A touring theatre company needs a powered stage exoskeleton in an inflated transparent egg. A seated performer is strapped in, and an operator at a laptop moves his arms and legs from pose to pose in view of the audience. The director's costume is fixed: a round helmet with a porthole, a yellow cone on each upper arm, a lit belly window and silver hoses. Whatever fails, the performer must be able to breathe and get out.

The machine fits one performer of 80 kg. His shoulder joints are 380 mm apart; his hip joints are 200 mm apart and 555 mm lower. His upper arm is 280 mm long and his thigh 400 mm. It is used indoors.

The maker is a stage-machinery workshop with lathes, mills, welding and a fitting bench. Foundries, forges, moulders, sheet-metal firms, extruders, printers, laminators, platers, electronics assemblers and sewing shops all take its small orders.

| Need | Target or limit |
|---|---|
| Volume | 2 a year |
| Seat load | 800 N |
| Travel: shoulder lift, elbow, leg spread, hip bend, knee | 45, 80, 15, 65, 80° |
| Pose change: knee 70°, hip 35°, elbow 50°, shoulder 45° together | 4 s |
| Time in motion | one fifth |
| Space for the egg | 2.4 m across, 2.7 m high |
| Largest rigid piece | 1.0 × 2.0 m |
| Mass with operator's equipment, without performer | 105 kg |
| Motor supply | 24 V, 800 W |
| Sideways push at the shoulders | 100 N without tipping |
| Floor out of level | 20 mm |
| Breathing air | 100 L/min, and 90 min without mains |
| Emergency stop, ISO 13850 | for operator and performer |
| Power lost | limbs stay put; freed without tools |
| Parts and materials | €15,000 each |

## Design

## What hangs in the machine

The seat takes 800 N. I allow 4 kg for an arm and 13 kg for a leg, and the links add their own weight. At the elbow that makes 4 × 9.81 × 0.142 + 0.9 × 9.81 × 0.15 = 6.9 Nm. The other axes, estimated in the same way, need 23 Nm at the shoulder, 41 at the leg spread, 49 at the hip and 24 at the knee.

The speeds are low: 35° of hip in 4 s is 0.15 rad/s, so 49 Nm costs under 8 W. Holding a limb without power matters more than motor power.

## A person held up inside a film

I could hang the performer from above or seat him on a post. An overhead frame needs columns in front of the audience, or has to pierce the crown. One post behind his back hides best, so it carries a saddle, a back plate and all the limbs. It is 80 × 80 mm slotted aluminium profile, 1,612 mm long. Braces at 45° hold it fore and aft, and two gussets hold it sideways against 100 N × 1.55 m = 155 Nm.

A post through the film would need a large seal at the most heavily loaded place. Instead the legs stand outside and a deck lies inside, with the film pinched between them at four points. Each leg top has a boss 0.6 mm high, which limits the squeeze on the 0.8 mm film to a quarter, and a pilot that finds its hole in the deck.

The deck is 900 × 1,130 × 5 mm. Machine and performer load it with about 1.4 kN. Even held along both long sides, the bare sheet would sag 1,400 × 850³ / (48 × 70,000 × 11,800) = 22 mm. Five welded box ribs, 30 × 60 mm, bring that to an estimated 1.5 mm, still to be tested. The legs and rails are wedged scaffold tube, which comes apart for touring.

## Ten joints that hold without brakes

A geared motor on each axis is the obvious choice. With a worm wheel of 30 mm radius, the hip's 49 Nm puts 1.6 kN on the teeth. A linear actuator on a 71 mm lever needs 690 N, and its screw locks itself. Bought 24 V actuators, made to our strokes, need no brakes and no gearboxes of our own, so the cost limit settles it.

| Axis | Needs | Shortest lever | Actuator | Gives |
|---|---|---|---|---|
| Shoulder | 23 Nm | 52 mm | 750 N | 39 Nm |
| Elbow | 7 Nm | 23 mm | 400 N | 9 Nm |
| Spread | 41 Nm | 91 mm | 750 N | 68 Nm |
| Hip | 49 Nm | 71 mm | 1,000 N | 71 Nm |
| Knee | 24 Nm | 44 mm | 750 N | 33 Nm |

Each stroke ends close to the joint's range, so a wrong command can go at most 2 or 3° beyond it. The actuators stand beside the links or behind the back plate, on one-sided steel pins. An R-clip pulled by hand frees each end.

## One bearing cartridge in three sizes

Every axis has two sealed ball bearings in a turned housing. The spread axis is the hardest case. With the thigh raised, the leg and its links weigh 177 N and act about 0.44 m ahead of the bearings. That is 78 Nm, or 3.0 kN on each of two bearings 26 mm apart. The actuator pulls 35 mm behind them, and the 450 N that holds the leg brings the rear one to about 4 kN. A 6004 is rated at 5.0 kN static, so it serves at shoulder, spread and hip as long as nothing jams. A blocked spread actuator would bring it to 3.0 + 0.875 × 61 / 26 = 5.05 kN, over that rating. The knee has 6002, where a blocked actuator puts 875 N × 76 / 24 = 2.8 kN on one bearing before the shank's weight, against a static rating of 2.85 kN. The current limits of both axes must be lowered before release; how far has to be worked out. The elbow has 6001.

A shoulder in the housing parts the outer rings, and a sleeve of the same length parts the inner ones. The lock nut can then be tightened without loading the balls. The axles are 42CrMo4. A magnet in each axle's end faces an absolute angle sensor, so nobody is driven to a reference stop while strapped in.

## Links for two machines a year

Cast or moulded links would need patterns or tools for four of each a year. I use 6061-T6 plates of 5 to 20 mm, laser-cut with their fits machined afterwards, and sawn 30 × 30 mm profile. This asks for flat outlines and through holes, and most plates serve both sides when turned over. The back plate carries four cartridges, whose seats are milled in one set-up. The thigh is solid bar, because the hip actuator twists it.

The saddle arm is milled from a block. Its neck is 12 mm wide and 46 mm high: 800 N × 0.122 m gives 23 MPa.

Helmet, cones and belly shell are hollow, curved and few. They are printed in nylon powder and painted, which needs no mould.

## A hinge that misses the performer's knee

The thigh link is 330 mm long, so its hinge sits 71 mm from his own knee. A cuff fixed to the shank would drag on the calf. It therefore rides on a ball slide with 90 mm of travel and turns on a swivel. A stop on the thigh plate meets the shank at about 9° of bend, just where the actuator's stroke runs out, in case that end fails.

## Air that no stop can cut

One blower keeps the egg up, and another sends 120 L/min to the helmet. They and the air monitor have a backup supply of their own. They draw 24 + 20 + 3 = 47 W, so its 144 Wh battery lasts 3 h by its rating.

## Motor power, leads and stops

With all ten motors at their current limits, motors and logic draw 27.4 A, or 658 W. Two like boards behind the shoulders drive one side each. Leads cross the joints in loops beside the axes. The operator's stop and a button in each hand grip open both channels of a safety relay, which cuts the motors.

## Building through a zip

The egg is laid over the legs. Its blower holds it up only while the zip is shut: the 10 Pa or so that carry the film drive 15 L/s out by a gap of under 100 cm². A prop for the film, for building and for rescue, has to be worked out. The deck goes in narrow side first through a zip about 950 mm long. Its girth over the ribs is 1,870 mm and the open zip's 1,914 mm, so this must be tried, and the zip lengthened if the deck sticks. Everything on it is screwed from above, since the film closes off the underside: post, gussets, braces, back plate, then the limbs from the trunk outward. The performer comes last. For service, actuators come off by their clips and cartridges by their screws.

## Check against the brief

- Volume: met; no piece needs a mould or die of its own.
- Fit: met; shoulder axes 380 mm apart, hip axes 200 mm apart and 555 mm lower, upper arm 280 mm, thigh about 400 mm.
- Costume: met; helmet, cones, lit window and silver hoses are all drawn.
- Seat load: to be tested as a whole, down to the deck.
- Travel: met, with 55, 90, 18, 75 and 90°.
- Pose change: met. At full load and the longest levers the knee and hip take 3.2 s, which leaves 0.8 s for starting and stopping.
- Time in motion: the actuators allow a quarter; the boards' temperature is to be tested.
- Space: met, 2.12 m across and 2.43 m high.
- Largest piece: met; the deck is 0.90 × 1.13 m and the post 1.61 m long.
- Mass: missed. The machine comes to about 116 kg, plus 11 kg beside the egg: 127 kg. Scaffold and deck are 42 kg of it, the price of a stiff base that comes apart. Will the company accept 22 kg too much, since it travels in pieces? If not, even an aluminium scaffold won't save enough: deck and limbs must become lighter too, and the stiffness of all three be worked out again.
- Motor supply: met, 658 W at 24 V.
- Push: met. 100 N × 1.83 m = 183 Nm, against 196 kg × 9.81 × 0.425 m = 817 Nm.
- Floor: met; a foot extends 32 mm with full thread.
- Breathing air: to be tested, because of the long hose's loss. Battery time is met by its rating. If the backup supply itself fails, both blowers and the monitor stop, and he has only the egg's air, by the helmet's open neck. How long that lasts has to be worked out, and a second supply added if it is too short for a rescue.
- Emergency stop: missed for the performer. His grip buttons cut the motors, and the relay holds them off until it is reset, but they are plain push buttons without the latch that ISO 13850 asks for. Each grip must get a latching emergency-stop button instead, which needs a 16 mm bore and a grip about 28 mm thick. The elbow's hold under the heavier grip has to be worked out, and the thumb's reach tested. The operator's button latches; its conformity is to be tested.
- Power lost: holding and release by a helper are to be tested; getting out alone is missed. The performer can't do it while his arms are strapped in: a helper must come in by the zip, and support a limb before its clip is pulled. The straps of each arm must get a release that the hand on the grip can work, and those of each leg one that he can then reach with his belt still closed, so that he frees himself with no clip pulled. How they open the straps has to be worked out, and then tested in every end pose.
- Cost: not costed; quotes have to be added up before release. Bought actuators, flat plates, stock profile and printed shells serve it.

Two more weak spots remain. The arms can't hang closer than 20° to the body. A hand passes the hip mechanism by an estimated 27 mm at the worst mix of angles, and ISO 13854 asks for 100 mm where a hand can be crushed. So the shoulder's stroke must start 10° higher, which is all that its travel can spare, and the arms will hang wider. That would take the hand 565 × (0.50 − 0.34) = 90 mm further out, and the longer stop button would take back 12 mm: 27 + 90 − 12 = 105 mm. How the shoulder holds the arm with the shorter stroke has to be worked out first.

Even then the knee's motor would be too near. With hip and knee fully bent, its axis would come within 424 mm of the elbow's, which leaves an estimated 424 − 285 − 29 − 35 = 75 mm between motor and hand. Where the motor can sit to give 100 mm has to be worked out, and both gaps need checking on the first machine.

Not yet in the model that follows:

- Latching grip buttons, releases for arm and leg straps, shoulder stroke, more room between hand and knee motor, lower current limits at spread and knee, and a prop for the film: each holds up the release.
- Lighter scaffold, deck and limbs: needed if the company doesn't accept the 22 kg. Its answer holds up the release too.

design.py (build123d, millimetres) builds the pieces and their assembly, and ends with product, the parts list, where each made piece names the folder of its shop programs. Its other words: bodies: what moves as one, the first standing still; joins: how the copies of a body hold; joints: a tree, each at 0 in the pose drawn; loops: pins that close a linkage; cables: drawn only; order: each copy with the way it comes from, and how far; show: about six seconds of the product at work; beside: lies by the product; carries: the load of its use; yearly: how many are made in a year; spec: the ratings, loads, sizes and flows of such a product; drives: what moves each axis; tools: tool points with their payload. Part 1 of 4:

FILE: design.py
"""Stage exoskeleton: ten linear actuators move the limbs of a performer who sits on a post inside an inflated egg."""

from collections import defaultdict, namedtuple
from contextlib import contextmanager
from functools import cache
from math import acos, atan2, cos, degrees, hypot, pi, radians, sin, sqrt, tan

from build123d import *


# ---------------------------------------------------------------- sizes
# Left and right are the performer's: his right side is at -x.
SIDES = {"right": -1, "left": 1}
POSE = {"right": dict(shoulder=61, elbow=10, spread=23, hip=43, knee=47),
        "left": dict(shoulder=44, elbow=42, spread=13, hip=30, knee=43)}
# Each actuator's stroke ends with its range, so that no command can bring a hand to a hip, a cone to the helmet or a heel to the film.
KNEE_STRAIGHT = 10  # the performer's knee lies behind the link, so his leg is straight while the link is still bent
RANGE = dict(shoulder=(20, 75), elbow=(0, 90), spread=(10, 28), hip=(-10, 65), knee=(KNEE_STRAIGHT, KNEE_STRAIGHT + 90))

PITCH = {3: 0.5, 4: 0.7, 5: 0.8, 6: 1, 8: 1.25, 10: 1.5, 12: 1.75, 24: 3}  # ISO metric coarse
CLEAR = {3: 3.4, 4: 4.5, 5: 5.5, 6: 6.6, 8: 9, 10: 11, 12: 13}
CORE = {3: 2.5, 4: 3.3, 5: 4.2, 6: 5, 8: 6.8, 10: 8.5, 24: 21}
WASHER = {4: (4.3, 9, 0.8), 5: (5.3, 10, 1), 6: (6.4, 12, 1.6), 8: (8.4, 16, 1.6), 10: (10.5, 20, 2), 12: (13, 24, 2.5)}  # ISO 7089: bore, outside, thickness
SINK = 2.24  # head of an ISO 10642 screw, in diameters
HEAVY, THICK, MEDIUM, THIN = 12, 10, 8, 5  # plates

# Platform of ringlock scaffold, 48.3 mm tube to EN 39
LEG_X = 425
LEG_Y = 540  # depth
TUBE_D, LEG_WALL, RAIL_WALL = 48.3, 3.2, 2
RAIL_Z, ROSETTE_D = 115, 122
HEAD_END, HEAD_W, HEAD_H, WEDGE_T, WEDGE_IN, WEDGE_OUT, WEDGE_DRAW, WEDGE_LIFT = 72, 58, 58, 6, 36, 50, 2, 60
JAW_PLAY = 0.5  # under the rosette, on which a rail head's upper jaw rests
FOOT_D, FOOT_STEM, WING_Z, WING_H = 110, 24, 22, 20
PLUG_HEAD, PLUG_SPIGOT = 12, 14
FILM, DECK_Z, DECK_T, DECK_EDGE = 0.8, 278, THIN, 25
CAP_BOSS = (24, 0.6)  # carries the deck through the film, and squeezes the film round it by a quarter
CAP_PILOT, DECK_WASHER = (14, 4), (10.5, 30, 2.5)  # the pilot finds its hole in the deck; washer to ISO 7093
DECK_RIB, DECK_RIB_X, DECK_RIB_END, DECK_RIB_MITRE = (30, 60, 2), 390, 500, 30  # box section under the deck, clear of the film
DECK_RIB_Y = (-430, 50, 450)  # under the braces' feet and the post
CLINCH = {4: (5.4, 0.9, 7.9, 2), 8: (10.5, 1.4, 12.7, 5.5)}  # self-clinching nuts: shank and body, each across and high
LEG_TOP = DECK_Z - DECK_T - CAP_BOSS[1]
LEG_FOOT = WING_Z + WING_H

# Leads and hoses
MOTOR_LEAD, THIN_LEAD, HOSE_D, DUCT_D, SAMPLE_D, BUNG_D = 4.6, 3, 16, 50, 4, 26
BUNDLE = {"plus": (2.4, 0.6, MOTOR_LEAD), "minus": (-2.4, 0.6, MOTOR_LEAD), "stop": (0, -3.4, MOTOR_LEAD), "link": (0, 3.7, THIN_LEAD)}  # up the post
BUNDLE_D, BUNDLE_X, HOSE_X, CLAMP_Z, CLAMP_WALL, CLAMP_TAB = 12, 36, -1, (880, 1180, 1480), 2.5, 2

# Egg: a flat floor, then arcs (radius, slope at their end), then a crown about the axis
EGG_FLOOR = (380, 143)
EGG_ARCS = ((560, 52), (1120, 96), (1900, 125))
PORT_SLOPE = 62
WALL_PORTS = {"right hose": -50, "left hose": 50, "wire": -54, "vent": 160}  # degrees from the front
FLOOR_PORTS = {"rear hose": (-25, 335), "cables": (40, 335), "blower": (100, 85)}
PORT_D, DUCT_PORT_D, PORT_FLANGE, PORT_L, PORT_WALL = 32, 56, 12, 28, 2.5
DUCT_PORTS = ("vent", "blower")
ZIP_SLOPES, ZIP_AT, ZIP_TURN = (64, 106), 85, 2.4

# Slotted profiles with 8 mm slots: half a slot as (width, depth)
SLOT_40 = ((4.1, 0), (4.1, 4.3), (10, 4.3), (10, 6.5), (4.3, 12.2))
SLOT_30 = ((4.1, 0), (4.1, 2.2), (8.2, 2.2), (8.2, 4.9), (4.1, 9))
CELL, LINK = 40, 30
POST, POST_TOP = 2 * CELL, 1890  # the post's front face is y = 0
BRACE_REACH, CLIP_LEG, CLIP_HOLE, TOP_CLIP_HOLE = 430, 50, 32, 95
GUSSET_LEG, GUSSET_START, GUSSET_FLANGE, GUSSET_Y = 172, 18, 42, 50
GUSSET_BOLTS, GUSSET_HOLES = (40, 95, 150), ((60, 38), (38, 60))
GUSSET_BOLT_Y = CELL / 2
BEND_R = 6.5

# Back plate, saddle and harness
SHOULDER, SPREAD = (190, 1830), (100, 1275)  # x and z of the fore-and-aft axes, which pass through the performer's shoulder and hip joints
BACK_BOLTS = (1260, 1340, 1790, 1860)
BACK_WAIST, BACK_TOP, BACK_WINDOW = 110, POST_TOP - 2, 64
ANCHOR_BAR, ANCHOR_SLOT, HARNESS_X, HARNESS_W = 15, 9, 67, 42  # belt and shoulder straps are looped round bars of the plate itself
PAD_W, PAD_Z, PAD_BOLT_X, PAD_BOLT_Z = 126, (1430, 1765), 52, (1540, 1730)
SADDLE_Y, SADDLE_TOP, SEAT_POST = -140, 1200, 22.2  # 7/8 inch seat post
SEAT_ARM_Z, SEAT_ARM_H, SEAT_NECK, SEAT_LUG, SEAT_EAR = 1070, 46, 12, 22, 12
SEAT_BOLTS, SEAT_BOSS, SEAT_CLAMP, SEAT_SLIT = (9, 37), 15.5, 21, 2

# Bearing cartridges, along z from the face of the moving plate
Kit = namedtuple("Kit", "name bearing bore outside width ring flange flange_t circle pilot screw bolts end plate spigot collar collar_circle nut nut_d nut_t pitch cap")
LARGE = Kit("Large", 6004, 20, 42, 12, 27, 50, 8, 38, 16, 6, 4, 47, THICK, 48, 72, 60, "M20", 32, 9.6, 1, 75)
KNEE = Kit("Knee", 6002, 15, 32, 9, 20.4, 40, 6, 30, 12, 5, 4, 40, THICK, 38, 58, 48, "M15", 24, 8.6, 1, 62)
SMALL = Kit("Elbow", 6001, 12, 28, 8, 17.1, 32, 5, 24, 8, 4, 3, 35, MEDIUM, 33, 49, 41, "M12", 21, 7.6, 1, 53)
COLLAR_T, PILOT_H, SEAT_TIGHT, SEAT_SLIDE, PILOT_PLAY, LEAD_IN = 12, 3, 0.01, 0.01, 0.05, 0.5
MAGNET_D, MAGNET_H, MAGNET_SEAT = 6, 3, 0.5  # it stands proud, so that the steel doesn't short its field
MAGNET = f"disc magnet {MAGNET_D} x {MAGNET_H}, N42, magnetised across its diameter"  # glued with epoxy, turned so that its sensor reads half scale in the middle of the range
SENSOR, SENSOR_HOLES, SENSOR_GAP, BOARD_T = (28, 20), ((9.5, 5.5), (9.5, -5.5)), 2.5, 1.6
CAP_WALL, CAP_POST, CAP_FLOOR = 2, 3, 7.5
SENSOR_LEAD, TONGUE, LEAD_TIE_W = 2.2, (10, 5, 2.5), 2.5  # the lead's height over the board, and the tongue that it is tied to

# Limbs. The stations of a link count from its own axis; forward is the second coordinate
LEVER_T = 18
LEVER_Y = -THICK - LINK  # rear face of both levers
ARM_Y, ARM_OFF, UPPER_ARM, FOREARM = -135, 70, 280, 300
SHOULDER_CRANK, SHOULDER_BASE = (56, 34), (150, 1583)
SHOULDER_BOLTS, ARM_START, ARM_NUT_AT = (-20, 10, 40), -10, 15
ELBOW_FREE, ELBOW_NUT_AT, ELBOW_BASE, ELBOW_ROD = 32, -68, (-27, 28), 136
BAR_T, BAR_BOLTS, GRIP_AT, GRIP_D, GRIP_L = 20, (42, 60), 285, 24, 100
HIP_Y, HIP_IN, THIGH, SHANK = -150, 112, 330, 535
SPREAD_CRANK, SPREAD_BASE, YOKE_BOLTS, YOKE_DOWELS = (-100, 110), (80, 1630), (-45, -20, 5), (-32.5, -7.5)
DOWEL_D, DOWEL_L, LONG_DOWEL = 6, 20, (8, 30)
HIP_BASE, HIP_CRANK, KNEE_BASE, KNEE_ROD = (100, -321), (86, -47), (-53, -38), (253, -28)
LEG_FREE, HIP_BOLTS, KNEE_BOLTS, KNEE_NUT_AT, NUT_PITCH = 50, (63, 93), (237, 267), 75, 30
RIB_START, RIB_L, RIB_NUTS_AT = (33, -70), 235, (25, 210)  # stiffens the yoke's long arm
TIE_AT, TIE_W, TIE_T = {"arm": 105, "forearm": 210, "thigh": 190}, 4.8, 1.2
TAB_L, TAB_R = 60, 10
KNEE_STOP_X, KNEE_STOP_D, KNEE_STOP_GAP = 64, 28, 1  # backs up the actuator's end of stroke against an overstretched knee
KNEE_STOP_L = LINK - 2  # the knee plate passes under its end
# The knee hinge lies above the performer's knee, so the shank's cuff swivels on the carriage of a wide miniature ball rail, size 9
SLIDE_AT, SLIDE_L, SLIDE_STOP, SLIDE_RAIL, SLIDE_SINK, SLIDE_SCREWS = 286, 150, 10, (18, 6), 4.5, (-45, -15, 15, 45)
CARRIAGE, CARRIAGE_TOP, CARRIAGE_THREAD, CARRIAGE_HOLES = (40, 30, 9), 12, 4, [(x * 6, y * 10.5) for x in (-1, 1) for y in (-1, 1)]
SWIVEL_DISC, SWIVEL_D, SWIVEL_PLAY = (34, 3), 9, 0.3
CUFF_LIFT = CARRIAGE_TOP + SWIVEL_DISC[1] + SWIVEL_PLAY / 2
CONE_AT, CONE_FOOT, CONE_R, CONE_BELLY, CONE_H, CONE_WALL = (6, -104), 62, 80, 22, 240, 2
CONE_LEDGE, CONE_SCREWS = 47, ((0, -53), (32, 30), (-32, 30))

# Cuffs: station, limb's radius, link's face to the limb's middle, strap's width, floor under the screws, the screws' stations
Cuff = namedtuple("Cuff", "name at radius reach strap floor screws")
ARM_CUFF = Cuff("Upper arm", 170, 44, 59, 48, 5, (0,))
FOREARM_CUFF = Cuff("Forearm", 98, 39, 59, 42, 5, (-13, 13))
THIGH_CUFF = Cuff("Thigh", 145, 76, 105, 42, 5, (-13, 13))
SHANK_CUFF = Cuff("Shank", 315, 42, 55, 42, 4, (0,))
STRAP_T = 3

# Linear actuators, made to their stroke: eye bore and width, closed length, stroke, newtons, mm a second unloaded
Ram = namedtuple("Ram", "name eye width closed stroke newtons speed")
HIP_RAM = Ram("Hip actuator", 10, 16, 260, 120, 1000, 25)
RAM = Ram("Actuator", 10, 16, 205, 95, 750, 33)  # at the knee
SHOULDER_RAM = Ram("Shoulder actuator", 10, 16, 225, 60, 750, 33)
SPREAD_RAM = Ram("Spread actuator", 10, 16, 225, 40, 750, 33)
ELBOW_RAM = Ram("Elbow actuator", 6, 8, 111, 55, 400, 15)
LOADED = 0.75  # their speed at rated load, as a share of the unloaded
CAN_D, CAN_AT, CAN_END, GEAR_D, GEAR_Z, RAM_TUBE, RAM_ROD = 58, 48, 125, 52, (14, 76), 30, 20
ELBOW_GEAR_Z, ELBOW_MOTOR, ELBOW_MOTOR_AT, ELBOW_TUBE = (12, 30), (28, 46), 25, 18
# Their pins, of hexagon bar: stand-off, across flats, thread, what the tail passes through, the eye's bore and width, the R-clip's wire
Pin = namedtuple("Pin", "name height flats thread grip bore eye wire")
PIN = Pin("Actuator pin", 39, 24, 10, THICK, RAM.eye, RAM.width, 2)
SHORT_PIN = Pin("Short pin", 28, 24, 10, THICK, RAM.eye, RAM.width, 2)
LONG_PIN = Pin("Lever pin", SHORT_PIN.height - LEVER_Y, 27, 12, LEVER_T, RAM.eye, RAM.width, 2)
ELBOW_PIN = Pin("Elbow pin", 30, 17, 8, SMALL.plate, ELBOW_RAM.eye, ELBOW_RAM.width, 1.2)
FOREARM_PIN = Pin("Forearm pin", ELBOW_PIN.height + LINK + SMALL.plate - BAR_T, 19, 8, BAR_T, ELBOW_RAM.eye, ELBOW_RAM.width, 1.2)
EYE_PLAY, CLIP_PLAY = 0.2, 0.3
NYLOC = {4: (7, 3.2, 5), 5: (8, 4.7, 6.2), 8: (13, 6.8, 9.2), 10: (16, 8.4, 11.4), 12: (18, 10.8, 14.4)}  # across flats, hexagon's height, height

# Helmet, along z toward the porthole
HELMET_AT, HELMET_TILT, HELMET_R, HELMET_BACK, HELMET_FRONT, HELMET_RIM = (0, -195, 2048), 28, 150, 160, 185, 107
HELMET_WALL, HELMET_FACE, HELMET_BOSS, NECK_HOLE = 2.5, 5, 13, (84, 102)
EAR_AT, EAR_D, EAR_X, CHEEK_HOLE = 20, 56, (145, 153), (-0.78, -0.3, 0.55)  # the ears' studs carry the chin strap
CHIN_W, CHIN_T, CHIN_R = 20, 2, 62
HELMET_PORT = (0.66, 0.52, -0.5)  # the way that a hose leaves
PORTHOLE_D, PORTHOLE_BORE, PORTHOLE_T, PORTHOLE_STEP, PORTHOLE_CIRCLE, PORTHOLE_SCREWS = 184, 100, 10, 128, 156, 6
PANE_T, LENSES, LENS_ARC = 3, 8, 42
BARB_D, BARB_BORE, BARB_COLLAR, BARB_L, BARB_SPIGOT, HOSE_CUFF = 12, 9, 19, 24, 8, (20, 5, 36)

# Belly shell
BELLY_AT, BELLY_W, BELLY_H, BELLY_DEPTH, BELLY_WALL = (0, -165, 1484), 330, 396, 108, 2.5
FRAME, FRAME_FOOT, FRAME_OUT, WINDOW, WINDOW_T = (198, 146), (262, 260), 140, (170, 122), 5
HOSE_FLANGE_D, HOSE_FLANGE_T, HOSE_FLANGE_Z, HOSE_FLANGE_CIRCLE, HOSE_FLANGE_LUG, LAMP, LAMP_Z = 76, 8, -14, 88, 14, (36, 16), 45
BELLY_VENTS, BELLY_SEAM, WINDOW_SCREWS = ((10, 122), (46, 150)), (1.2, 0.5), [(x * 78, y * 54) for x in (-1, 1) for y in (-1, 1)]
BELT_Z, BELT_W, BELLY_RIDE = 1465, 46, 25  # the shell can ride up on its belt

# Control box behind the shoulders
BOX, BOX_Z, BOX_T, LID_LIP = (300, 220, 70), 1780, 2, 22
BOX_BOLTS = [(x * CELL / 2, y * 80) for x in (-1, 1) for y in (-1, 1)]
BOARD, BOARD_X, STANDOFF = (100, 180), 85, 8
BOARD_HOLES = [(x * 44, y * 85) for x in (-1, 1) for y in (-1, 1)] + [(33, -8.5), (-40, -28)]  # corners, and beside the plugs
PLUG_X, PLUG_PITCH, POWER_PLUG, LINK_PLUG, LINK_PITCH, LAMP_PLUG = 42, 15, (-42, 0), (-42, 40), 14, (-42, -40)
POWER_PEGS = [(3.2, y * 8) for y in (-1, 1)]  # of a Mega-Fit header
ENTRY, ENTRY_SLOT, ENTRY_T, ENTRY_Z, ENTRY_HOLES, ENTRY_SLIT = (184, 28), (166, 14), 3, 40, 11, (1, 12)
LID_SCREW_X, LID_SCREW_Z, RELAY_EAR = 125, 60, 44

# What stands beside the egg
TRIPOD_AT, TRIPOD_R, TRAY_Z, TRAY = (-1410, -440), 335, 1210, (410, 340, 12)
LAPTOP, LAPTOP_LEAN = (362, 240, 14), 14
SUPPLY_AT, SUPPLY, STRIP_AT, BLOWER_AT = (833, 20), (247, 127, 64), (-1284, -200), (395, 85)
STOP_BOX, STOP_BOX_AT, STOP_PITCH, STOP_HOLE = (40, 96, 30), (-183, -108), 50, 22  # under the tray's free corner
# On the floor behind the egg
BACKUP_AT, BACKUP, HELMET_BLOWER_AT, HELMET_BLOWER, MONITOR_AT, MONITOR = (290, 1040), (200, 120, 90), (-25, 1040), (100, 120, 75), (105, 1040), (110, 80, 45)
OUTLET_Z, CHECK_VALVE_L = 32, 50

# The performer. Trunk rows: z, half width, front, back
TRUNK = ((1196, 55, -200, -105), (1225, 125, -232, -76), (1275, 168, -248, -68), (1335, 158, -250, -68), (1420, 152, -250, -68), (1500, 152, -252, -65),
         (1600, 166, -258, -63), (1700, 186, -260, -63), (1780, 196, -238, -63), (1835, 184, -204, -68), (1860, 140, -184, -80), (1870, 72, -176, -92))
HEAD_AT, HEAD = (0, -193, 2020), (78, 96, 114)
SHOULDER_BALL, ELBOW_BALL, HIP_BALL, KNEE_BALL, ANKLE_BALL = 51, 41, 84, 56, 32
KNEE_IN, KNEE_AT, ANKLE = {"right": 166, "left": 112}, (62, 35), (398, 0, -82)

BOTTOM = (Align.CENTER, Align.CENTER, Align.MIN)
TOP = (Align.CENTER, Align.CENTER, Align.MAX)
CUT = Mode.SUBTRACT
X, Y, Z = Vector(1, 0, 0), Vector(0, 1, 0), Vector(0, 0, 1)


# ---------------------------------------------------------------- sketches that many pieces use
def polar(r, angle):
    return r * cos(radians(angle)), r * sin(radians(angle))


def belt(*wheels):
    """The outline of a belt laid anticlockwise round circles (x, y, r); a negative r is a hollow corner."""
    pairs = list(zip(wheels, wheels[1:] + wheels[:1]))
    normals = [atan2(b[1] - a[1], b[0] - a[0]) - acos((a[2] - b[2]) / hypot(b[0] - a[0], b[1] - a[1])) for a, b in pairs]
    on = lambda c, t: (c[0] + c[2] * cos(t), c[1] + c[2] * sin(t), 0)
    edges = []
    for k, (a, b) in enumerate(pairs):
        start, end = normals[k - 1], normals[k]
        sweep = (end - start) % (2 * pi) - (2 * pi if a[2] < 0 else 0)
        edges += [Edge.make_three_point_arc(on(a, start), on(a, start + sweep / 2), on(a, end)), Edge.make_line(on(a, end), on(b, end))]
    return Face(Wire(edges))


def outline(points, plane=Plane.XY):
    return plane * Face(Wire.make_polygon([(x, y, 0) for x, y in points]))


def half_section(points):
    """The section (r, z) of a turned piece."""
    return outline(points, Plane.XZ)


def drill_tip(d):
    return d / 2 / tan(radians(59))


def blind_thread(d, depth):
    """(r, depth) of a tapped hole that is drilled three pitches deeper, from its mouth to the drill's point."""
    deep = depth + 3 * PITCH[d]
    return [(d / 2, 0), (d / 2, depth), (CORE[d] / 2, depth), (CORE[d] / 2, deep), (0, deep + drill_tip(CORE[d]))]


def tapped_hole(d, depth, at, way):
    """The room of such a hole at a point, running that way."""
    return Plane(at, z_dir=way) * Solid.revolve(half_section([(0, 0), *blind_thread(d, depth)]), 360, Axis.Z)


def rod(a, b, d):
    a, b = Vector(a), Vector(b)
    return Solid.make_cylinder(d / 2, (b - a).length, Plane(a, z_dir=b - a))


def ball(at, r):
    return Pos(at) * Rot(20, 30, 0) * Solid.make_sphere(r, angle1=-90)


def bolt_circle(kit, d, at=(0, 0)):
    start = 45 if kit.bolts == 4 else 0
    return [(at[0] + x, at[1] + y) for x, y in (polar(d / 2, start + k * 360 / kit.bolts) for k in range(kit.bolts))]


def cap_screws(kit, at=(0, 0)):
    return [(at[0], at[1] + way * kit.collar_circle / 2) for way in (-1, 1)]


def housing_holes(kit, at=(0, 0)):
    """(x, y, d) in the plate that carries a cartridge."""
    return [(*at, kit.spigot), *((*p, CLEAR[kit.screw]) for p in bolt_circle(kit, kit.collar_circle, at)), *((*p, 3) for p in cap_screws(kit, at))]


def nut_pair(at):
    return [(at - NUT_PITCH / 2, 0), (at + NUT_PITCH / 2, 0)]


def plate(face, thickness, holes=(), sunk=()):
    """A flat piece with holes (x, y, d), and countersinks (x, y, screw) in its underside."""
    with BuildPart() as p:
        extrude(face, thickness, dir=Z)
        for x, y, d in holes:
            with Locations((x, y, thickness)):
                Hole(d / 2)
        for x, y, d in sunk:
            with Locations(Plane((x, y, 0), z_dir=-Z)):
                CounterSinkHole(CLEAR[d] / 2, SINK * d / 2, counter_sink_angle=90)
    return p.part


def turned(points):
    with BuildPart() as p:
        revolve(half_section(points), Axis.Z)
    return p.part


def bent_section(leg, other, thickness, radius, angle=90):
    """A strip that comes along the x axis to the origin and turns up by the angle; the legs are measured outside, from the apex."""
    out, t = radius + thickness, radians(angle)
    start = -out * tan(t / 2)
    arc = lambda r: [(start + r * sin(k), out - r * cos(k), 0) for k in (0, t / 2, t)]
    tip = Vector(other * cos(t), other * sin(t), 0)
    inner_tip = tip + Vector(-sin(t), cos(t), 0) * thickness
    lines = [(arc(radius)[0], (-leg, thickness, 0)), ((-leg, thickness, 0), (-leg, 0, 0)), ((-leg, 0, 0), arc(out)[0]),
             (arc(out)[2], tip), (tip, inner_tip), (inner_tip, arc(radius)[2])]
    edges = [Edge.make_line(a, b) for a, b in lines] + [Edge.make_three_point_arc(*arc(r)) for r in (out, radius)]
    return Face(Wire.combine(edges)[0])


def profile_section(across, high, cell, slot):
    """Outline, voids and screw ports of a slotted profile of across x high cells."""
    points = []
    for k, (n, m) in enumerate([(across, high), (high, across)] * 2):
        w, h = n * cell / 2, m * cell / 2
        side = [(1.5 - w, -h)]
        for middle in (cell * (i + 0.5) - w for i in range(n)):
            side += [(middle - x, depth - h) for x, depth in slot] + [(middle + x, depth - h) for x, depth in slot[::-1]]
        c, s = [(1, 0), (0, 1), (-1, 0), (0, -1)][k]
        points += [(x * c - y * s, x * s + y * c) for x, y in side + [(w - 1.5, -h)]]
    quarter = {(2, 2): [(37, 7.5), (32, 7.5), (26.5, 13), (16, 13), (13, 16), (13, 26.5), (7.5, 32), (7.5, 37)], (1, 2): [(17, 7.5), (12, 7.5), (6.5, 13)]}.get((across, high))
    voids = []
    if quarter:
        upper = quarter + [(-x, y) for x, y in quarter[::-1]]
        voids = [upper + [(-x, -y) for x, y in upper]]
    ports = [(cell * (i + 0.5 - across / 2), cell * (j + 0.5 - high / 2)) for i in range(across) for j in range(high)]
    return points, voids, ports


def profile_face(section, plane):
    points, voids, ports = section
    holes = [outline(v).outer_wire() for v in voids] + [Wire.make_circle(CORE[8] / 2, Plane((x, y, 0))) for x, y in ports]
    return plane * Face(outline(points).outer_wire(), holes)


POST_SECTION = profile_section(2, 2, CELL, SLOT_40)
BRACE_SECTION = profile_section(1, 2, CELL, SLOT_40)
LINK_SECTION = profile_section(1, 1, LINK, SLOT_30)
PORT_THREAD = 24  # depth of M8 in a profile's screw port


# ---------------------------------------------------------------- platform
LEG_TUBE = LEG_TOP - LEG_FOOT - 2 * PLUG_HEAD
RAILS = {"Cross rail": 2 * (LEG_X - HEAD_END), "Side rail": 2 * (LEG_Y - HEAD_END)}


def tube(length, wall):
    with BuildPart() as p:
        Cylinder(TUBE_D / 2, length, align=BOTTOM)
        Cylinder(TUBE_D / 2 - wall, length, align=BOTTOM, mode=CUT)
    return p.part


def make_leg_tube():
    return tube(LEG_TUBE, LEG_WALL)


def make_cross_rail():
    return tube(RAILS["Cross rail"], RAIL_WALL)


def make_side_rail():
    return tube(RAILS["Side rail"], RAIL_WALL)


def plug_outside(carries=False):
    """From the spigot's end to the outer face, which is z = 0, and on to the boss and the pilot that carry the deck."""
    spigot, top, boss, pilot = TUBE_D / 2 - LEG_WALL - 0.15, PLUG_HEAD + PLUG_SPIGOT, CAP_BOSS[0] / 2, CAP_PILOT[0] / 2 - 0.25
    points = [(spigot - 1, top), (spigot, top - 1), (spigot, PLUG_HEAD), (TUBE_D / 2, PLUG_HEAD), (TUBE_D / 2, 1.5), (TUBE_D / 2 - 1.5, 0)]
    seat, end = -CAP_BOSS[1], -CAP_BOSS[1] - CAP_PILOT[1]
    return points + ([(boss, 0), (boss, seat), (pilot, seat), (pilot, end + 1), (pilot - 1, end)] if carries else [])


def leg_plug(thread, carries=False):
    outer = plug_outside(carries)
    return turned([*outer, (thread / 2, outer[-1][1]), (thread / 2, outer[0][1])])


def make_leg_cap():
    return leg_plug(10, carries=True)


def make_leg_plug():
    return leg_plug(FOOT_STEM)


def make_rosette():
    with BuildPart() as p:
        with BuildSketch():
            Circle(ROSETTE_D / 2)
            Circle(TUBE_D / 2 + 0.2, mode=CUT)
            with PolarLocations((WEDGE_OUT + WEDGE_IN - WEDGE_DRAW) / 2, 4):
                Rectangle(WEDGE_OUT - WEDGE_IN + WEDGE_DRAW, WEDGE_T + 0.6, mode=CUT)
            with PolarLocations(43, 4, start_angle=45):
                SlotOverall(30, 18, rotation=90, mode=CUT)
        extrude(amount=MEDIUM)
    return p.part


def make_rail_head():
    """Cast ringlock ledger end, about the leg's axis and the rail's."""
    nose = TUBE_D / 2
    with BuildPart() as p:
        extrude(outline([(nose, -11), (60, -HEAD_W / 2), (HEAD_END, -HEAD_W / 2), (HEAD_END, HEAD_W / 2), (60, HEAD_W / 2), (nose, 11)]), HEAD_H / 2, both=True)
        fillet(p.edges().filter_by(lambda e: abs(e.center().Z) > HEAD_H / 2 - 0.1 and abs(e.center().Y) > 5), 7)
        with Locations((0, 0, -JAW_PLAY / 2)):
            Box(ROSETTE_D + 3, 2 * HEAD_W, MEDIUM + JAW_PLAY, mode=CUT)
        with Locations((WEDGE_IN + 9.5, 0, 0)):
            Box(19, WEDGE_T + 0.6, HEAD_H, mode=CUT)
        revolve(outline([(40, 0), (40, 9), (60, 21), (HEAD_END, 21), (HEAD_END, 0)]), Axis.X, mode=CUT)  # cored toward the tube
    return p.part


def make_wedge():
    """Its sloping edge draws on the rosette, its straight one pushes the head against the leg."""
    edge = lambda z: (WEDGE_OUT + (z - MEDIUM / 2) * tan(radians(5)), z)
    with BuildPart() as p:
        extrude(outline([(WEDGE_IN, -50), edge(-50), edge(45), (edge(75)[0] + 3, 55), (edge(75)[0] + 3, 75), (WEDGE_IN, 75)], Plane.XZ), WEDGE_T / 2, both=True)
    return p.part


FOOT_H = 100


def make_levelling_foot():
    return turned([(0, 0), (FOOT_D / 2, 0), (FOOT_D / 2, 5), (22, 9), (17, 16), (FOOT_STEM / 2, 16), (FOOT_STEM / 2, FOOT_H), (0, FOOT_H)])


def make_wing_nut():
    with BuildPart() as p:
        Cylinder(23, WING_H, align=BOTTOM)
        with BuildSketch(Plane.XZ.offset(-5)):
            with Locations((0, WING_H / 2)):
                SlotOverall(104, 14)
        extrude(amount=10)
        Cylinder(FOOT_STEM / 2, WING_H, align=BOTTOM, mode=CUT)
    return p.part


LEGS = [(x * LEG_X, y * LEG_Y) for y in (-1, 1) for x in (-1, 1)]
GUSSET_FEET = [(side * (POST / 2 + s), GUSSET_BOLT_Y) for side in (-1, 1) for s in GUSSET_BOLTS]
CLIP_FEET = [(x * CELL / 2, POST / 2 + way * (POST / 2 + BRACE_REACH + CLIP_HOLE)) for way in (-1, 1) for x in (-1, 1)]


def make_deck():
    with BuildPart() as p:
        with BuildSketch():
            RectangleRounded(2 * (LEG_X + DECK_EDGE), 2 * (LEG_Y + DECK_EDGE), DECK_EDGE)
            with Locations(*GUSSET_FEET, *CLIP_FEET):
                Circle(CLINCH[8][0] / 2, mode=CUT)
            with Locations(*LEGS):
                Circle(CAP_PILOT[0] / 2, mode=CUT)
        extrude(amount=DECK_T)
    return p.part


def deck_rib(half, mitre=0):
    """Along x; the longer face is on top."""
    wide, high, wall = DECK_RIB
    slant = high / 2 * tan(radians(mitre))
    with BuildPart() as p:
        with BuildSketch(Plane.YZ):
            Rectangle(wide, high)
            Rectangle(wide - 2 * wall, high - 2 * wall, mode=CUT)
        extrude(amount=half + slant, both=True)
        extrude(outline([(slant - half, -high / 2), (half - slant, -high / 2), (half + slant, high / 2), (-half - slant, high / 2)], Plane.XZ), wide, both=True, mode=Mode.INTERSECT)
    return p.part


CROSS_RIB, SIDE_RIB = DECK_RIB_X - DECK_RIB[0] / 2, DECK_RIB_END - DECK_RIB[1] / 2 * tan(radians(DECK_RIB_MITRE))  # half lengths


def make_cross_rib():
    return deck_rib(CROSS_RIB)


def make_side_rib():
    return deck_rib(SIDE_RIB, DECK_RIB_MITRE)


# ---------------------------------------------------------------- egg
def egg_point(slope, inset=0.0):
    """(r, z) where the meridian has that slope."""
    (r, z), start = EGG_FLOOR, 0
    for radius, end in (*EGG_ARCS, (None, 180)):
        radius, stop = radius or r / sin(radians(start)), min(end, slope)
        r += radius * (sin(radians(stop)) - sin(radians(start)))
        z += radius * (cos(radians(start)) - cos(radians(stop)))
        if slope <= end:
            return round(r - inset * sin(radians(slope)), 9), z + inset * cos(radians(slope))
        start = end


def meridian(low, high, inset):
    slopes = [low, *(end for _, end in EGG_ARCS if low < end < high), high]
    at = lambda slope: (egg_point(slope, inset)[0], 0, egg_point(slope, inset)[1])
    return [Edge.make_three_point_arc(at(a), at((a + b) / 2), at(b)) for a, b in zip(slopes, slopes[1:])]


def egg_ports():
    """Each port's plane, in the middle of the film, its normal outward."""
    r, z = egg_point(PORT_SLOPE, FILM / 2)
    level, drop = sin(radians(PORT_SLOPE)), cos(radians(PORT_SLOPE))
    wall = {name: Plane((*polar(r, turn - 90), z), z_dir=(*polar(level, turn - 90), -drop)) for name, turn in WALL_PORTS.items()}
    return wall | {name: Plane((x, y, EGG_FLOOR[1] + FILM / 2), x_dir=X, z_dir=-Z) for name, (x, y) in FLOOR_PORTS.items()}


def egg_room(inset):
    """All that lies within the film's face; each leg pushes a dimple up to the deck."""
    arcs = meridian(0, 180, inset)
    middle = (0, 0, EGG_FLOOR[1] + inset)
    with BuildPart() as p:
        revolve(Face(Wire([Edge.make_line(middle, arcs[0] @ 0), *arcs, Edge.make_line(arcs[-1] @ 1, middle)])), Axis.Z)
        with Locations(*[(x, y, LEG_TOP + inset) for x, y in LEGS]):
            Cone(130 + inset / 2, 30 + inset / 2, 140, align=TOP, mode=CUT)
    return p.part


def make_egg():
    with BuildPart() as p:
        add(egg_room(0))
        add(egg_room(FILM), mode=CUT)
        with Locations(*[(x, y, LEG_TOP) for x, y in LEGS]):
            Cylinder(CAP_BOSS[0] / 2 + 1, 6, mode=CUT)
        for name, port in egg_ports().items():
            with Locations(port):
                Cylinder((DUCT_PORT_D if name in DUCT_PORTS else PORT_D) / 2, 10, mode=CUT)
    return p.part


def egg_port(bore, hole=PORT_D):
    """A soft sleeve, welded into a hole of the film, that grips what passes it."""
    neck, rim = bore / 2 + PORT_WALL, hole / 2 + PORT_FLANGE
    half = [(hole / 2, FILM / 2), (rim, 1), (rim, 2.5), (neck + 2, 2.5), (neck, 5), (neck, PORT_L / 2), (bore / 2, PORT_L / 2)]
    return turned(half + [(r, -z) for r, z in half[::-1]])


def make_hose_port():
    return egg_port(HOSE_D)


def make_air_port():
    return egg_port(BUNG_D)


def make_duct_port():
    return egg_port(DUCT_D, DUCT_PORT_D)


def bung(holes):
    """Slit to each hole (angle, d), so that a lead is laid in from the side after its plug has passed the port."""
    with BuildPart() as p:
        Cylinder(BUNG_D / 2, PORT_L)
        chamfer(p.edges().filter_by(GeomType.CIRCLE), 1)
        for angle, d in holes:
            with Locations(Rot(Z=angle) * Pos(BUNG_R, 0)):
                Hole(d / 2)
                Box(BUNG_D / 2, 0.2, PORT_L, align=(Align.MIN, Align.CENTER, Align.CENTER), mode=CUT)
    return p.part


BUNG_R, WIRE_HOLE = 6.5, (90, THIN_LEAD)
GLAND_HOLES = {"plus": (0, MOTOR_LEAD), "sample": (90, SAMPLE_D), "minus": (180, MOTOR_LEAD), "stop": (270, MOTOR_LEAD)}


def make_cable_gland():
    return bung(GLAND_HOLES.values())


def make_wire_gland():
    return bung([WIRE_HOLE])


def make_vent_valve():
    """Its spring-loaded flap, which isn't drawn, lies in the head."""
    r, end = DUCT_D / 2, PORT_L / 2
    return turned([(r - 2, -end), (r, -end), (r, end), (r + 8, end), (r + 8, end + 10), (r + 6, end + 12), (r - 2, end + 12)])


def worm_clamp(bore):
    """DIN 3017, drawn up on a sleeve of that bore."""
    r = bore / 2 + PORT_WALL
    with BuildPart() as p:
        Cylinder(r + 0.7, 8)
        add(rod((r + 3.5, -9, 0), (r + 3.5, 9, 0), 7))
        Hole(r)
    return p.part


def make_hose_clamp():
    return worm_clamp(BUNG_D)


def make_duct_clamp():
    return worm_clamp(DUCT_D)


def make_zip():
    inner, outer = meridian(*ZIP_SLOPES, 0), meridian(*ZIP_SLOPES, -2)
    ends = [Edge.make_line(inner[0] @ 0, outer[0] @ 0), Edge.make_line(inner[-1] @ 1, outer[-1] @ 1)]
    with BuildPart() as p:
        revolve(Face(Wire.combine(inner + outer + ends)[0]), Axis.Z, ZIP_TURN)
    return p.part


# ---------------------------------------------------------------- post
BRACE_L = BRACE_REACH * sqrt(2) - CELL


def make_post():
    with BuildPart() as p:
        extrude(profile_face(POST_SECTION, Plane.XY), POST_TOP - DECK_Z, dir=Z)
    return p.part


def make_brace():
    """Along x, its long face toward +y."""
    half = BRACE_L / 2
    with BuildPart() as p:
        extrude(profile_face(BRACE_SECTION, Plane.YZ), half + CELL, both=True)
        extrude(outline([(CELL - half, -CELL), (half - CELL, -CELL), (half + CELL, CELL), (-half - CELL, CELL)]), POST, both=True, mode=Mode.INTERSECT)
    return p.part


def clip_leg(rows):
    return CLIP_LEG + rows[-1] - CLIP_HOLE


def brace_clip(rows):
    """The rows of holes are those of the leg that lies on the deck or the post."""
    with BuildPart() as p:
        extrude(Plane.XZ * bent_section(clip_leg(rows), CLIP_LEG, THIN, BEND_R, 45), POST / 2, both=True)
        for leg, stations in ((Plane.XY, [-x for x in rows]), (Plane.XY.rotated((0, -45, 0)), [CLIP_HOLE])):
            with Locations(leg), Locations(*[(x, y * CELL / 2) for x in stations for y in (-1, 1)]):
                Cylinder(CLEAR[8] / 2, THIN, align=BOTTOM, mode=CUT)
    return p.part


TOP_CLIP_ROWS = (CLIP_HOLE, TOP_CLIP_HOLE)


def make_brace_clip():
    return brace_clip([CLIP_HOLE])


def make_top_brace_clip():
    return brace_clip(TOP_CLIP_ROWS)


def gusset_web():
    bend = BEND_R + THIN
    half = [(GUSSET_START, bend), (GUSSET_LEG, bend), (GUSSET_LEG, bend + 3)]
    return half + [(y, x) for x, y in half[::-1]]


def make_gusset():
    """Its flanges' outer faces are x = 0 and y = 0."""
    flange, height = bent_section(BEND_R + THIN + 1, GUSSET_FLANGE, THIN, BEND_R), GUSSET_Y - GUSSET_BOLT_Y
    with BuildPart() as p:
        extrude(outline(gusset_web()), THIN, dir=Z)
        extrude(Plane((GUSSET_START, 0, 0), x_dir=-Y, z_dir=-X) * flange, GUSSET_LEG - GUSSET_START, dir=X)
        extrude(Plane((0, GUSSET_START, 0), x_dir=-X, z_dir=Y) * flange, GUSSET_LEG - GUSSET_START, dir=Y)
        with Locations(*GUSSET_HOLES):
            Cylinder(CLEAR[8] / 2, THIN, align=BOTTOM, mode=CUT)
        for s in GUSSET_BOLTS:
            add([rod((s, 0, height), (s, THIN, height), CLEAR[8]), rod((0, s, height), (THIN, s, height), CLEAR[8])], mode=CUT)
    return p.part


NUT_40, NUT_30 = (5, 3), (4, 1.8)  # a slot nut's body and nose


def slot_nut(slot, size, length, d, holes):
    """Along x; z = 0 is the profile's face."""
    lip, wide, (body, nose) = slot[1][1], slot[2][0] - 1.6, size
    half = [(3.9, nose - lip), (3.9, -lip), (wide, -lip), (wide, -lip - body + 2), (wide - 2, -lip - body)]
    with BuildPart() as p:
        extrude(outline(half + [(-y, z) for y, z in half[::-1]], Plane.YZ), length / 2, both=True)
        with Locations(*holes):
            Hole(d / 2)
    return p.part


def make_slot_nut_m8():
    return slot_nut(SLOT_40, NUT_40, 20, 8, [(0, 0)])


def make_slot_nut_m6():
    return slot_nut(SLOT_30, NUT_30, 16, 6, [(0, 0)])


def make_slot_nut_m3():
    return slot_nut(SLOT_30, NUT_30, 16, 3, [(0, 0)])


def make_double_slot_nut():
    return slot_nut(SLOT_30, NUT_30, NUT_PITCH + 16, 6, nut_pair(0))


def make_back_plate():
    """In the product's x and z. Its waist leaves a finger's room to the pins of the spread levers."""
    half = [(*SPREAD, 42), (BACK_WAIST + 40, 1365, -40), (BACK_WAIST + 50, 1510, -50), (*SHOULDER_BASE, 20), (165, 1725, -40), (*SHOULDER, 42), (100, BACK_TOP - 20, 20)]
    with BuildPart() as p:
        with BuildSketch():
            add(belt(*half, *((-x, z, r) for x, z, r in half[::-1])))
            for side in SIDES.values():
                holes = [(side * x, z, CLEAR[10]) for x, z in (SHOULDER_BASE, SPREAD_BASE)]
                holes += [(side * CELL / 2, z, CLEAR[8]) for z in BACK_BOLTS] + [(side * PAD_BOLT_X, z, CLEAR[6]) for z in PAD_BOLT_Z]
                for x, z in (SHOULDER, SPREAD):
                    holes += [(side * x + b, z + a, d) for a, b, d in housing_holes(LARGE)]
                for x, z, d in holes:
                    with Locations((x, z)):
                        Circle(d / 2, mode=CUT)
                with Locations((side * (BACK_WAIST - ANCHOR_BAR - ANCHOR_SLOT / 2), BELT_Z)):  # the edges that webbing lies on are rounded by hand
                    RectangleRounded(ANCHOR_SLOT, HARNESS_W + 1, 0.5, mode=CUT)
                with Locations((side * HARNESS_X, BACK_TOP - ANCHOR_BAR - ANCHOR_SLOT / 2)):
                    RectangleRounded(HARNESS_W + 1, ANCHOR_SLOT, 0.5, mode=CUT)
            for z, high in ((1425, 110), (1565, 110), (1705, 110)):  # windows for weight
                with Locations((0, z)):
                    RectangleRounded(BACK_WINDOW, high, 15, mode=CUT)
        extrude(amount=THICK)
    return p.part


SEAT_NOSE = SADDLE_Y - SEAT_CLAMP - 6


def saddle_arm_plan():
    ear, hollow = POST / 2 - 9, 6.5
    half = [(SEAT_LUG / 2 - 1, SEAT_NOSE + 1, 1), (SEAT_LUG / 2 + hollow, SADDLE_Y - 14.5, -hollow), (0, SADDLE_Y, SEAT_BOSS), (SEAT_NECK / 2 + 12, SADDLE_Y + 23, -12),
            (SEAT_NECK / 2 + hollow, -SEAT_EAR - hollow, -hollow), (ear, 2 - SEAT_EAR, 2), (ear, -2, 2)]
    return belt(*half, *((-x, y, r) for x, y, r in half[::-1]))


def make_saddle_arm():
    """Its back is y = 0. A screw across the slit squeezes the seat post."""
    with BuildPart() as p:
        with BuildSketch():
            add(saddle_arm_plan())
            with Locations((0, SADDLE_Y)):
                Circle(SEAT_POST / 2, mode=CUT)
            with Locations((0, (SADDLE_Y + SEAT_NOSE) / 2)):
                Rectangle(SEAT_SLIT, SADDLE_Y - SEAT_NOSE, mode=CUT)
        extrude(amount=SEAT_ARM_H)
        add([rod((x, 0, z), (x, -SEAT_EAR, z), CLEAR[8]) for x in (-CELL / 2, CELL / 2) for z in SEAT_BOLTS], mode=CUT)
        y, z = SADDLE_Y - SEAT_CLAMP, SEAT_ARM_H / 2
        add([rod((0, y, z), (SEAT_LUG, y, z), CLEAR[6]), rod((0, y, z), (-SEAT_LUG, y, z), 6)], mode=CUT)
    return p.part


def oval(plane, a, b):
    return Face(Wire([Edge.make_ellipse(a, b, plane)]))


def make_saddle():
    """About the top of the seat post; the nose points to -y."""
    rows = ((-100, 9, 12), (-88, 14, 20), (-50, 16, 22), (0, 25, 25), (55, 56, 25), (90, 58, 23), (104, 34, 14))  # y, half width, half height
    with BuildPart() as p:
        loft([oval(Plane((0, y, 25), x_dir=X, z_dir=Y), w + 0.5, h) for y, w, h in rows])
        Box(30, 50, 8, align=BOTTOM)
        Box(130, 300, 5, align=TOP, mode=CUT)
    return p.part


def make_seat_post():
    with BuildPart() as p:
        Cylinder(SEAT_POST / 2, 160, align=TOP)
        Box(40, 44, 22, align=TOP)
        with Locations((0, 0, -160)):
            Cylinder(SEAT_POST / 2 - 2, 130, align=BOTTOM, mode=CUT)
    return p.part


# ---------------------------------------------------------------- bearing cartridges
def bearing_stations(kit):
    return kit.flange_t + 1, kit.end - kit.width


def axle_end(kit):
    return kit.end + kit.nut_t + 1


def axle_front(kit):
    """From the threaded end to the flange's rim. The first bearing is pressed on; the sleeve and the second slide on, and the nut clamps all three."""
    tight, r, end, first = (kit.bore + SEAT_TIGHT) / 2, (kit.bore - SEAT_SLIDE) / 2, axle_end(kit), bearing_stations(kit)[0]
    shoulder, relief, step = kit.ring / 2 - 0.5, kit.bore / 2 - 0.8 * kit.pitch, first + kit.width
    return [(r - 0.8, end), (r, end - 0.8), (r, kit.end + 0.5), (relief, kit.end + 0.5), (relief, kit.end - 1.5), (r, kit.end - 1.5), (r, step + 1), (tight, step),
            (tight, first), (shoulder, first), (shoulder, kit.flange_t), (kit.flange / 2 - LEAD_IN, kit.flange_t), (kit.flange / 2, kit.flange_t - LEAD_IN)]


def axle_back(kit):
    """From the pilot's end to the flange's rim."""
    r = (kit.pilot - PILOT_PLAY) / 2
    return [(r - LEAD_IN, -PILOT_H), (r, LEAD_IN - PILOT_H), (r, 0), (kit.flange / 2 - LEAD_IN, 0), (kit.flange / 2, LEAD_IN)]


def axle(kit):
    end, pocket = axle_end(kit), MAGNET_D / 2 + 0.05
    with BuildPart() as p:
        revolve(half_section([(0, end - MAGNET_SEAT), (pocket, end - MAGNET_SEAT), (pocket, end), *axle_front(kit), *axle_back(kit)[::-1], (0, -PILOT_H)]), Axis.Z)
        with Locations(*bolt_circle(kit, kit.circle)):
            Hole(kit.screw / 2)
    return p.part


def housing_outside(kit):
    """From the spigot's end to the nose."""
    spigot, collar, nose = (kit.spigot - PILOT_PLAY) / 2, kit.collar / 2, bearing_stations(kit)[0]
    return [(spigot - LEAD_IN, kit.end), (spigot, kit.end - LEAD_IN), (spigot, LINK), (collar - LEAD_IN, LINK), (collar, LINK - LEAD_IN),
            (collar, LINK - COLLAR_T + LEAD_IN), (collar - LEAD_IN, LINK - COLLAR_T), (kit.spigot / 2, LINK - COLLAR_T), (kit.spigot / 2, nose + LEAD_IN), (kit.spigot / 2 - LEAD_IN, nose)]


def housing_inside(kit):
    """From the spigot's end to the nose: two seats, and a shoulder between the outer rings."""
    (first, second), r = bearing_stations(kit), (kit.outside - SEAT_TIGHT) / 2
    return [(r + LEAD_IN, kit.end), (r, kit.end - LEAD_IN), (r, second), (r - 2, second), (r - 2, first + kit.width), (r, first + kit.width), (r, first + LEAD_IN), (r + LEAD_IN, first)]


def housing(kit):
    with BuildPart() as p:
        revolve(half_section(housing_outside(kit) + housing_inside(kit)[::-1]), Axis.Z)
        with Locations(*bolt_circle(kit, kit.collar_circle)):
            Hole(kit.screw / 2)
    return p.part


def sleeve_sizes(kit):
    """Bore, outside and length: as long as the housing's shoulder, so that neither the press nor the nut loads the balls."""
    first, second = bearing_stations(kit)
    return kit.bore + 0.1, int(kit.ring) - 1, second - first - kit.width


def sleeve(kit):
    bore, outside, length = sleeve_sizes(kit)
    return turned([(bore / 2 + LEAD_IN, 0), (outside / 2, 0), (outside / 2, length), (bore / 2 + LEAD_IN, length), (bore / 2, length - LEAD_IN), (bore / 2, LEAD_IN)])


def cap_levels(kit):
    """Rim, the board's face, and top."""
    board = axle_end(kit) - MAGNET_SEAT + MAGNET_H + SENSOR_GAP
    return LINK + kit.plate, board, board + BOARD_T + CAP_POST + CAP_WALL


def sensor_cap(kit):
    """Carries the angle sensor over the axle's magnet; the lead leaves toward -x by a notch and is tied to a tongue, which takes its pull."""
    rim, board, top = cap_levels(kit)
    with BuildPart() as p:
        with Locations((0, 0, rim)):
            Cylinder(kit.cap / 2, top - rim, align=BOTTOM)
        chamfer(p.edges().sort_by(Axis.Z)[-1], 1)
        with Locations((0, 0, rim)):
            Cylinder(kit.cap / 2 - CAP_WALL, top - rim - CAP_WALL, align=BOTTOM, mode=CUT)
        with Locations(*[(x, y, rim) for x, y in cap_screws(kit)]):
            Cylinder(4.8, top - rim - 1, align=BOTTOM)
        with Locations(*[(0, way * (kit.cap / 2 - 3), rim) for way in (-1, 1)]):
            Box(7, 4, top - rim - 1, align=BOTTOM)
        with Locations(*[(x, y, top) for x, y in cap_screws(kit)]):
            CounterBoreHole(CLEAR[3] / 2, 3.1, top - rim - CAP_FLOOR)
        with Locations(*[(x, y, board + BOARD_T) for x, y in SENSOR_HOLES]):
            Cylinder(2.7, CAP_POST, align=BOTTOM)
            Hole(0.85)
        with BuildSketch(Plane.YZ):
            with Locations((0, rim)):
                SlotCenterToCenter(2 * (board - SENSOR_LEAD - rim), THIN_LEAD + 0.4, rotation=90)
        extrude(amount=-kit.cap, mode=CUT)
        with Locations((1 - kit.cap / 2, 0, board - SENSOR_LEAD + THIN_LEAD / 2 + 0.2)):
            Box(TONGUE[0] + 1, *TONGUE[1:], align=(Align.MAX, Align.CENTER, Align.MIN))
            with Locations((-TONGUE[0] - 1, 0, 0)):
                Box(2, TONGUE[1] + 3, TONGUE[2], align=(Align.MIN, Align.CENTER, Align.MIN))
    return p.part


def make_large_axle():
    return axle(LARGE)


def make_knee_axle():
    return axle(KNEE)


def make_elbow_axle():
    return axle(SMALL)


def make_large_housing():
    return housing(LARGE)


def make_knee_housing():
    return housing(KNEE)


def make_elbow_housing():
    return housing(SMALL)


def make_large_sleeve():
    return sleeve(LARGE)


def make_knee_sleeve():
    return sleeve(KNEE)


def make_elbow_sleeve():
    return sleeve(SMALL)


def make_large_cap():
    return sensor_cap(LARGE)


def make_knee_cap():
    return sensor_cap(KNEE)


def make_elbow_cap():
    return sensor_cap(SMALL)


def make_sensor_board():
    with BuildPart() as p:
        with BuildSketch():
            Rectangle(*SENSOR)
            with Locations(*SENSOR_HOLES):
                Circle(1.2, mode=CUT)
        extrude(amount=BOARD_T)
    return p.part


def bearing_ring(kit, inner):
    low, high = (kit.bore, kit.ring) if inner else (kit.ring + 0.6, kit.outside)
    seat, other, edge = (low / 2, high / 2, 0.3) if inner else (high / 2, low / 2, -0.3)
    return turned([(other, 0), (seat + edge, 0), (seat, abs(edge)), (seat, kit.width - abs(edge)), (seat + edge, kit.width), (other, kit.width)])


def lock_nut(kit):
    """Slotted, with a nylon ring that keeps the bearings' setting; its nose bears on the inner ring alone."""
    r = kit.nut_d / 2
    with BuildPart() as p:
        revolve(half_section([(kit.bore / 2, 0), (kit.ring / 2 - 0.5, 0), (r, 1.5), (r, kit.nut_t - 3), (r - 2.5, kit.nut_t - 3), (r - 3, kit.nut_t), (kit.bore / 2, kit.nut_t)]), Axis.Z)
        with PolarLocations(r, 4):
            Box(3, 4, kit.nut_t, align=BOTTOM, mode=CUT)
    return p.part


# ---------------------------------------------------------------- links
def axle_holes(kit):
    return [(0, 0, kit.pilot), *((*p, CLEAR[kit.screw]) for p in bolt_circle(kit, kit.circle))]


def inner_plate(kit, thickness, radius, tip, bolts, d, dowels=()):
    """The moving plate of a cartridge; its screws are sunk, since it lies against the performer."""
    face = belt((0, 0, radius), (bolts[-1][0] - 3, 0, tip))
    return plate(face, thickness, [(0, 0, kit.pilot), *dowels], [*((*p, kit.screw) for p in bolt_circle(kit, kit.circle)), *((*p, d) for p in bolts)])


EDGE_THREAD = {6: 16, 8: 19}  # depth of the tapped holes in the levers' edges
DOWEL_SEAT = 12
ARM_TOP, YOKE_EDGE = ARM_OFF + LINK / 2, HIP_IN + LINK / 2

def make_shoulder_lever():
    """x along the arm, y outward."""
    with BuildPart() as p:
        extrude(belt((0, 0, 28), (*SHOULDER_CRANK, 17), (SHOULDER_BOLTS[-1] + 6, ARM_TOP - 6, 6), (SHOULDER_BOLTS[0] - 6, ARM_TOP - 6, 6)), LEVER_T, dir=Z)
        for x, y, d in (*axle_holes(LARGE), (*SHOULDER_CRANK, CLEAR[LONG_PIN.thread])):
            with Locations((x, y, LEVER_T)):
                Hole(d / 2)
        add([tapped_hole(6, EDGE_THREAD[6], (x, ARM_TOP, LEVER_T / 2), -Y) for x in SHOULDER_BOLTS], mode=CUT)
    return p.part


def make_spread_lever():
    """x down the leg, y outward: it reaches from behind the hip joint out to the yoke."""
    with BuildPart() as p:
        extrude(belt((0, 0, 28), (YOKE_BOLTS[-1] + 6, YOKE_EDGE - 6, 6), (*SPREAD_CRANK, YOKE_EDGE - SPREAD_CRANK[1]), (-78, 42, -40)), LEVER_T, dir=Z)
        for x, y, d in (*axle_holes(LARGE), (*SPREAD_CRANK, CLEAR[LONG_PIN.thread])):
            with Locations((x, y, LEVER_T)):
                Hole(d / 2)
        add([tapped_hole(8, EDGE_THREAD[8], (x, YOKE_EDGE, LEVER_T / 2), -Y) for x in YOKE_BOLTS], mode=CUT)
        seat_ = turned([(0, 0), (DOWEL_D / 2, 0), (DOWEL_D / 2, DOWEL_SEAT), (0, DOWEL_SEAT + drill_tip(DOWEL_D))])
        add([Plane((x, YOKE_EDGE, LEVER_T / 2), z_dir=-Y) * seat_ for x in YOKE_DOWELS], mode=CUT)
    return p.part


LEVER_MIDDLE = LEVER_Y - LEVER_T / 2
SHOULDER_ROW = [(x, ARM_Y - LEVER_MIDDLE) for x in SHOULDER_BOLTS]
CONE_ON_PLATE = (CONE_AT[0], ARM_Y - CONE_AT[1])
CONE_ROW = [(CONE_ON_PLATE[0] + x, CONE_ON_PLATE[1] - y) for x, y in CONE_SCREWS]
YOKE_ROW = [(x, HIP_Y - LEVER_MIDDLE) for x in YOKE_BOLTS]
DOWEL_ROW = [(x, HIP_Y - LEVER_MIDDLE) for x in YOKE_DOWELS]
RIB_TURN = atan2(HIP_BASE[1] - RIB_START[1], HIP_BASE[0] - RIB_START[0]) * 180 / pi
RIB_ROW = [tuple(a + b for a, b in zip(RIB_START, polar(x, RIB_TURN))) for at in RIB_NUTS_AT for x, _ in nut_pair(at)]
KNEE_BASE_AT = (THIGH + KNEE_BASE[0], KNEE_BASE[1])


def beside_shank(x, y):
    """A place beside the stretched shank, in the thigh's coordinates."""
    c, s = polar(1, KNEE_STRAIGHT)
    return THIGH + x * c + y * s, y * c - x * s


KNEE_STOP_AT = beside_shank(KNEE_STOP_X, (LINK + KNEE_STOP_D) / 2 + KNEE_STOP_GAP)


def make_shoulder_plate():
    back = ARM_Y - LEVER_Y + 8
    holes = [(*p, CLEAR[6]) for p in SHOULDER_ROW + nut_pair(ARM_NUT_AT)] + [(*p, CLEAR[4]) for p in CONE_ROW]
    return plate(belt((-26, back, 8), (46, back, 8), (44, 5, 12), (*CONE_ROW[0], 12), (*CONE_ROW[2], 12)), MEDIUM, holes)


def make_elbow_plate():
    holes = [*housing_holes(SMALL), (*ELBOW_BASE, CLEAR[ELBOW_PIN.thread]), *((*p, CLEAR[6]) for p in nut_pair(ELBOW_NUT_AT))]
    return plate(belt((0, 0, 27), (*ELBOW_BASE, 12), (ELBOW_NUT_AT - NUT_PITCH / 2 + 3, 0, LINK / 2)), SMALL.plate, holes)


def make_forearm_plate():
    return inner_plate(SMALL, MEDIUM, 23, LINK / 2 - 1, [(x, 0) for x in BAR_BOLTS], 5)


def make_forearm_bar():
    holes = [*((x, 0, CLEAR[5]) for x in BAR_BOLTS), *((FOREARM_CUFF.at + x, 0, 6) for x in FOREARM_CUFF.screws), (ELBOW_ROD, 0, CLEAR[FOREARM_PIN.thread]), (GRIP_AT, 0, CLEAR[8])]
    corner = LINK / 2 - 4
    return plate(belt((ELBOW_FREE + 4, corner, 4), (ELBOW_FREE + 4, -corner, 4), (FOREARM - LINK / 2, 0, LINK / 2)), BAR_T, holes)


def make_hip_yoke():
    """Carries the hip's cartridge and, far behind it, the foot of its actuator."""
    holes = [*housing_holes(LARGE), (*HIP_BASE, CLEAR[10]), *((*p, CLEAR[8]) for p in YOKE_ROW), *((*p, DOWEL_D) for p in DOWEL_ROW), *((*p, CLEAR[6]) for p in RIB_ROW)]
    return plate(belt((0, 0, 42), (*YOKE_ROW[0], 14), (-30, -175, -50), (*HIP_BASE, 21), (100, -85, -50)), THICK, holes)


def make_hip_plate():
    return inner_plate(LARGE, HEAVY, 33, 21, [(x, 0) for x in HIP_BOLTS], 8)


def make_thigh_plate():
    """Its nose reaches past the knee, clear of the shank, and carries the stop."""
    holes = [*housing_holes(KNEE, (THIGH, 0)), (*HIP_CRANK, CLEAR[10]), (*KNEE_BASE_AT, CLEAR[10]), (*KNEE_STOP_AT, CLEAR[8]), *((x, 0, CLEAR[8]) for x in HIP_BOLTS + KNEE_BOLTS)]
    hollow = -LINK / 2 - 40
    return plate(belt((HIP_BOLTS[0], 0, LINK / 2), (*HIP_CRANK, 15), (150, hollow, -40), (215, hollow, -40), (*KNEE_BASE_AT, 15), (THIGH, 0, 33), (*beside_shank(46, 6), -12), (*KNEE_STOP_AT, 11),
                      (THIGH, 0, 33), (265, -hollow, -40)), THICK, holes)


def make_knee_stop():
    r = KNEE_STOP_D / 2
    return turned([(4, 0), (r - 1, 0), (r, 1), (r, KNEE_STOP_L - 1), (r - 1, KNEE_STOP_L), (4, KNEE_STOP_L)])


THIGH_TAPS = [*((x, 8) for x in HIP_BOLTS + KNEE_BOLTS), *((THIGH_CUFF.at + x, 6) for x in THIGH_CUFF.screws)]


def make_thigh_bar():
    """Solid, since the hip's actuator twists it; the hip's axis is x = 0."""
    with BuildPart() as p:
        with Locations((THIGH / 2, 0)):
            Box(THIGH - 2 * LEG_FREE, LINK, LINK)
        for x, d in THIGH_TAPS:
            with Locations((x, 0)):
                Hole(d / 2)
    return p.part


def make_knee_plate():
    return inner_plate(KNEE, THICK, 29, 19, nut_pair(KNEE_NUT_AT), 6, [(KNEE_NUT_AT, 0, LONG_DOWEL[0])])


def make_shank_lug():
    (a, _), (b, _) = nut_pair(0)
    return plate(belt((a, 0, LINK / 2), (0, KNEE_ROD[1], 14), (b, 0, LINK / 2)), THICK, [(a, 0, CLEAR[6]), (b, 0, CLEAR[6]), (0, 0, LONG_DOWEL[0]), (0, KNEE_ROD[1], CLEAR[10])])


def make_heel_tab():
    corner, ends = LINK / 2 - TAB_R, (TAB_R - LINK / 2, TAB_L - LINK / 2 - TAB_R)
    return plate(belt((ends[0], -corner, TAB_R), (ends[1], -corner, TAB_R), (ends[1], corner, TAB_R), (ends[0], corner, TAB_R)), THIN, [(0, 0, CLEAR[8])])


LINK_L = {"arm": UPPER_ARM - ELBOW_FREE - ARM_START, "shank": SHANK - THIN - LEG_FREE}
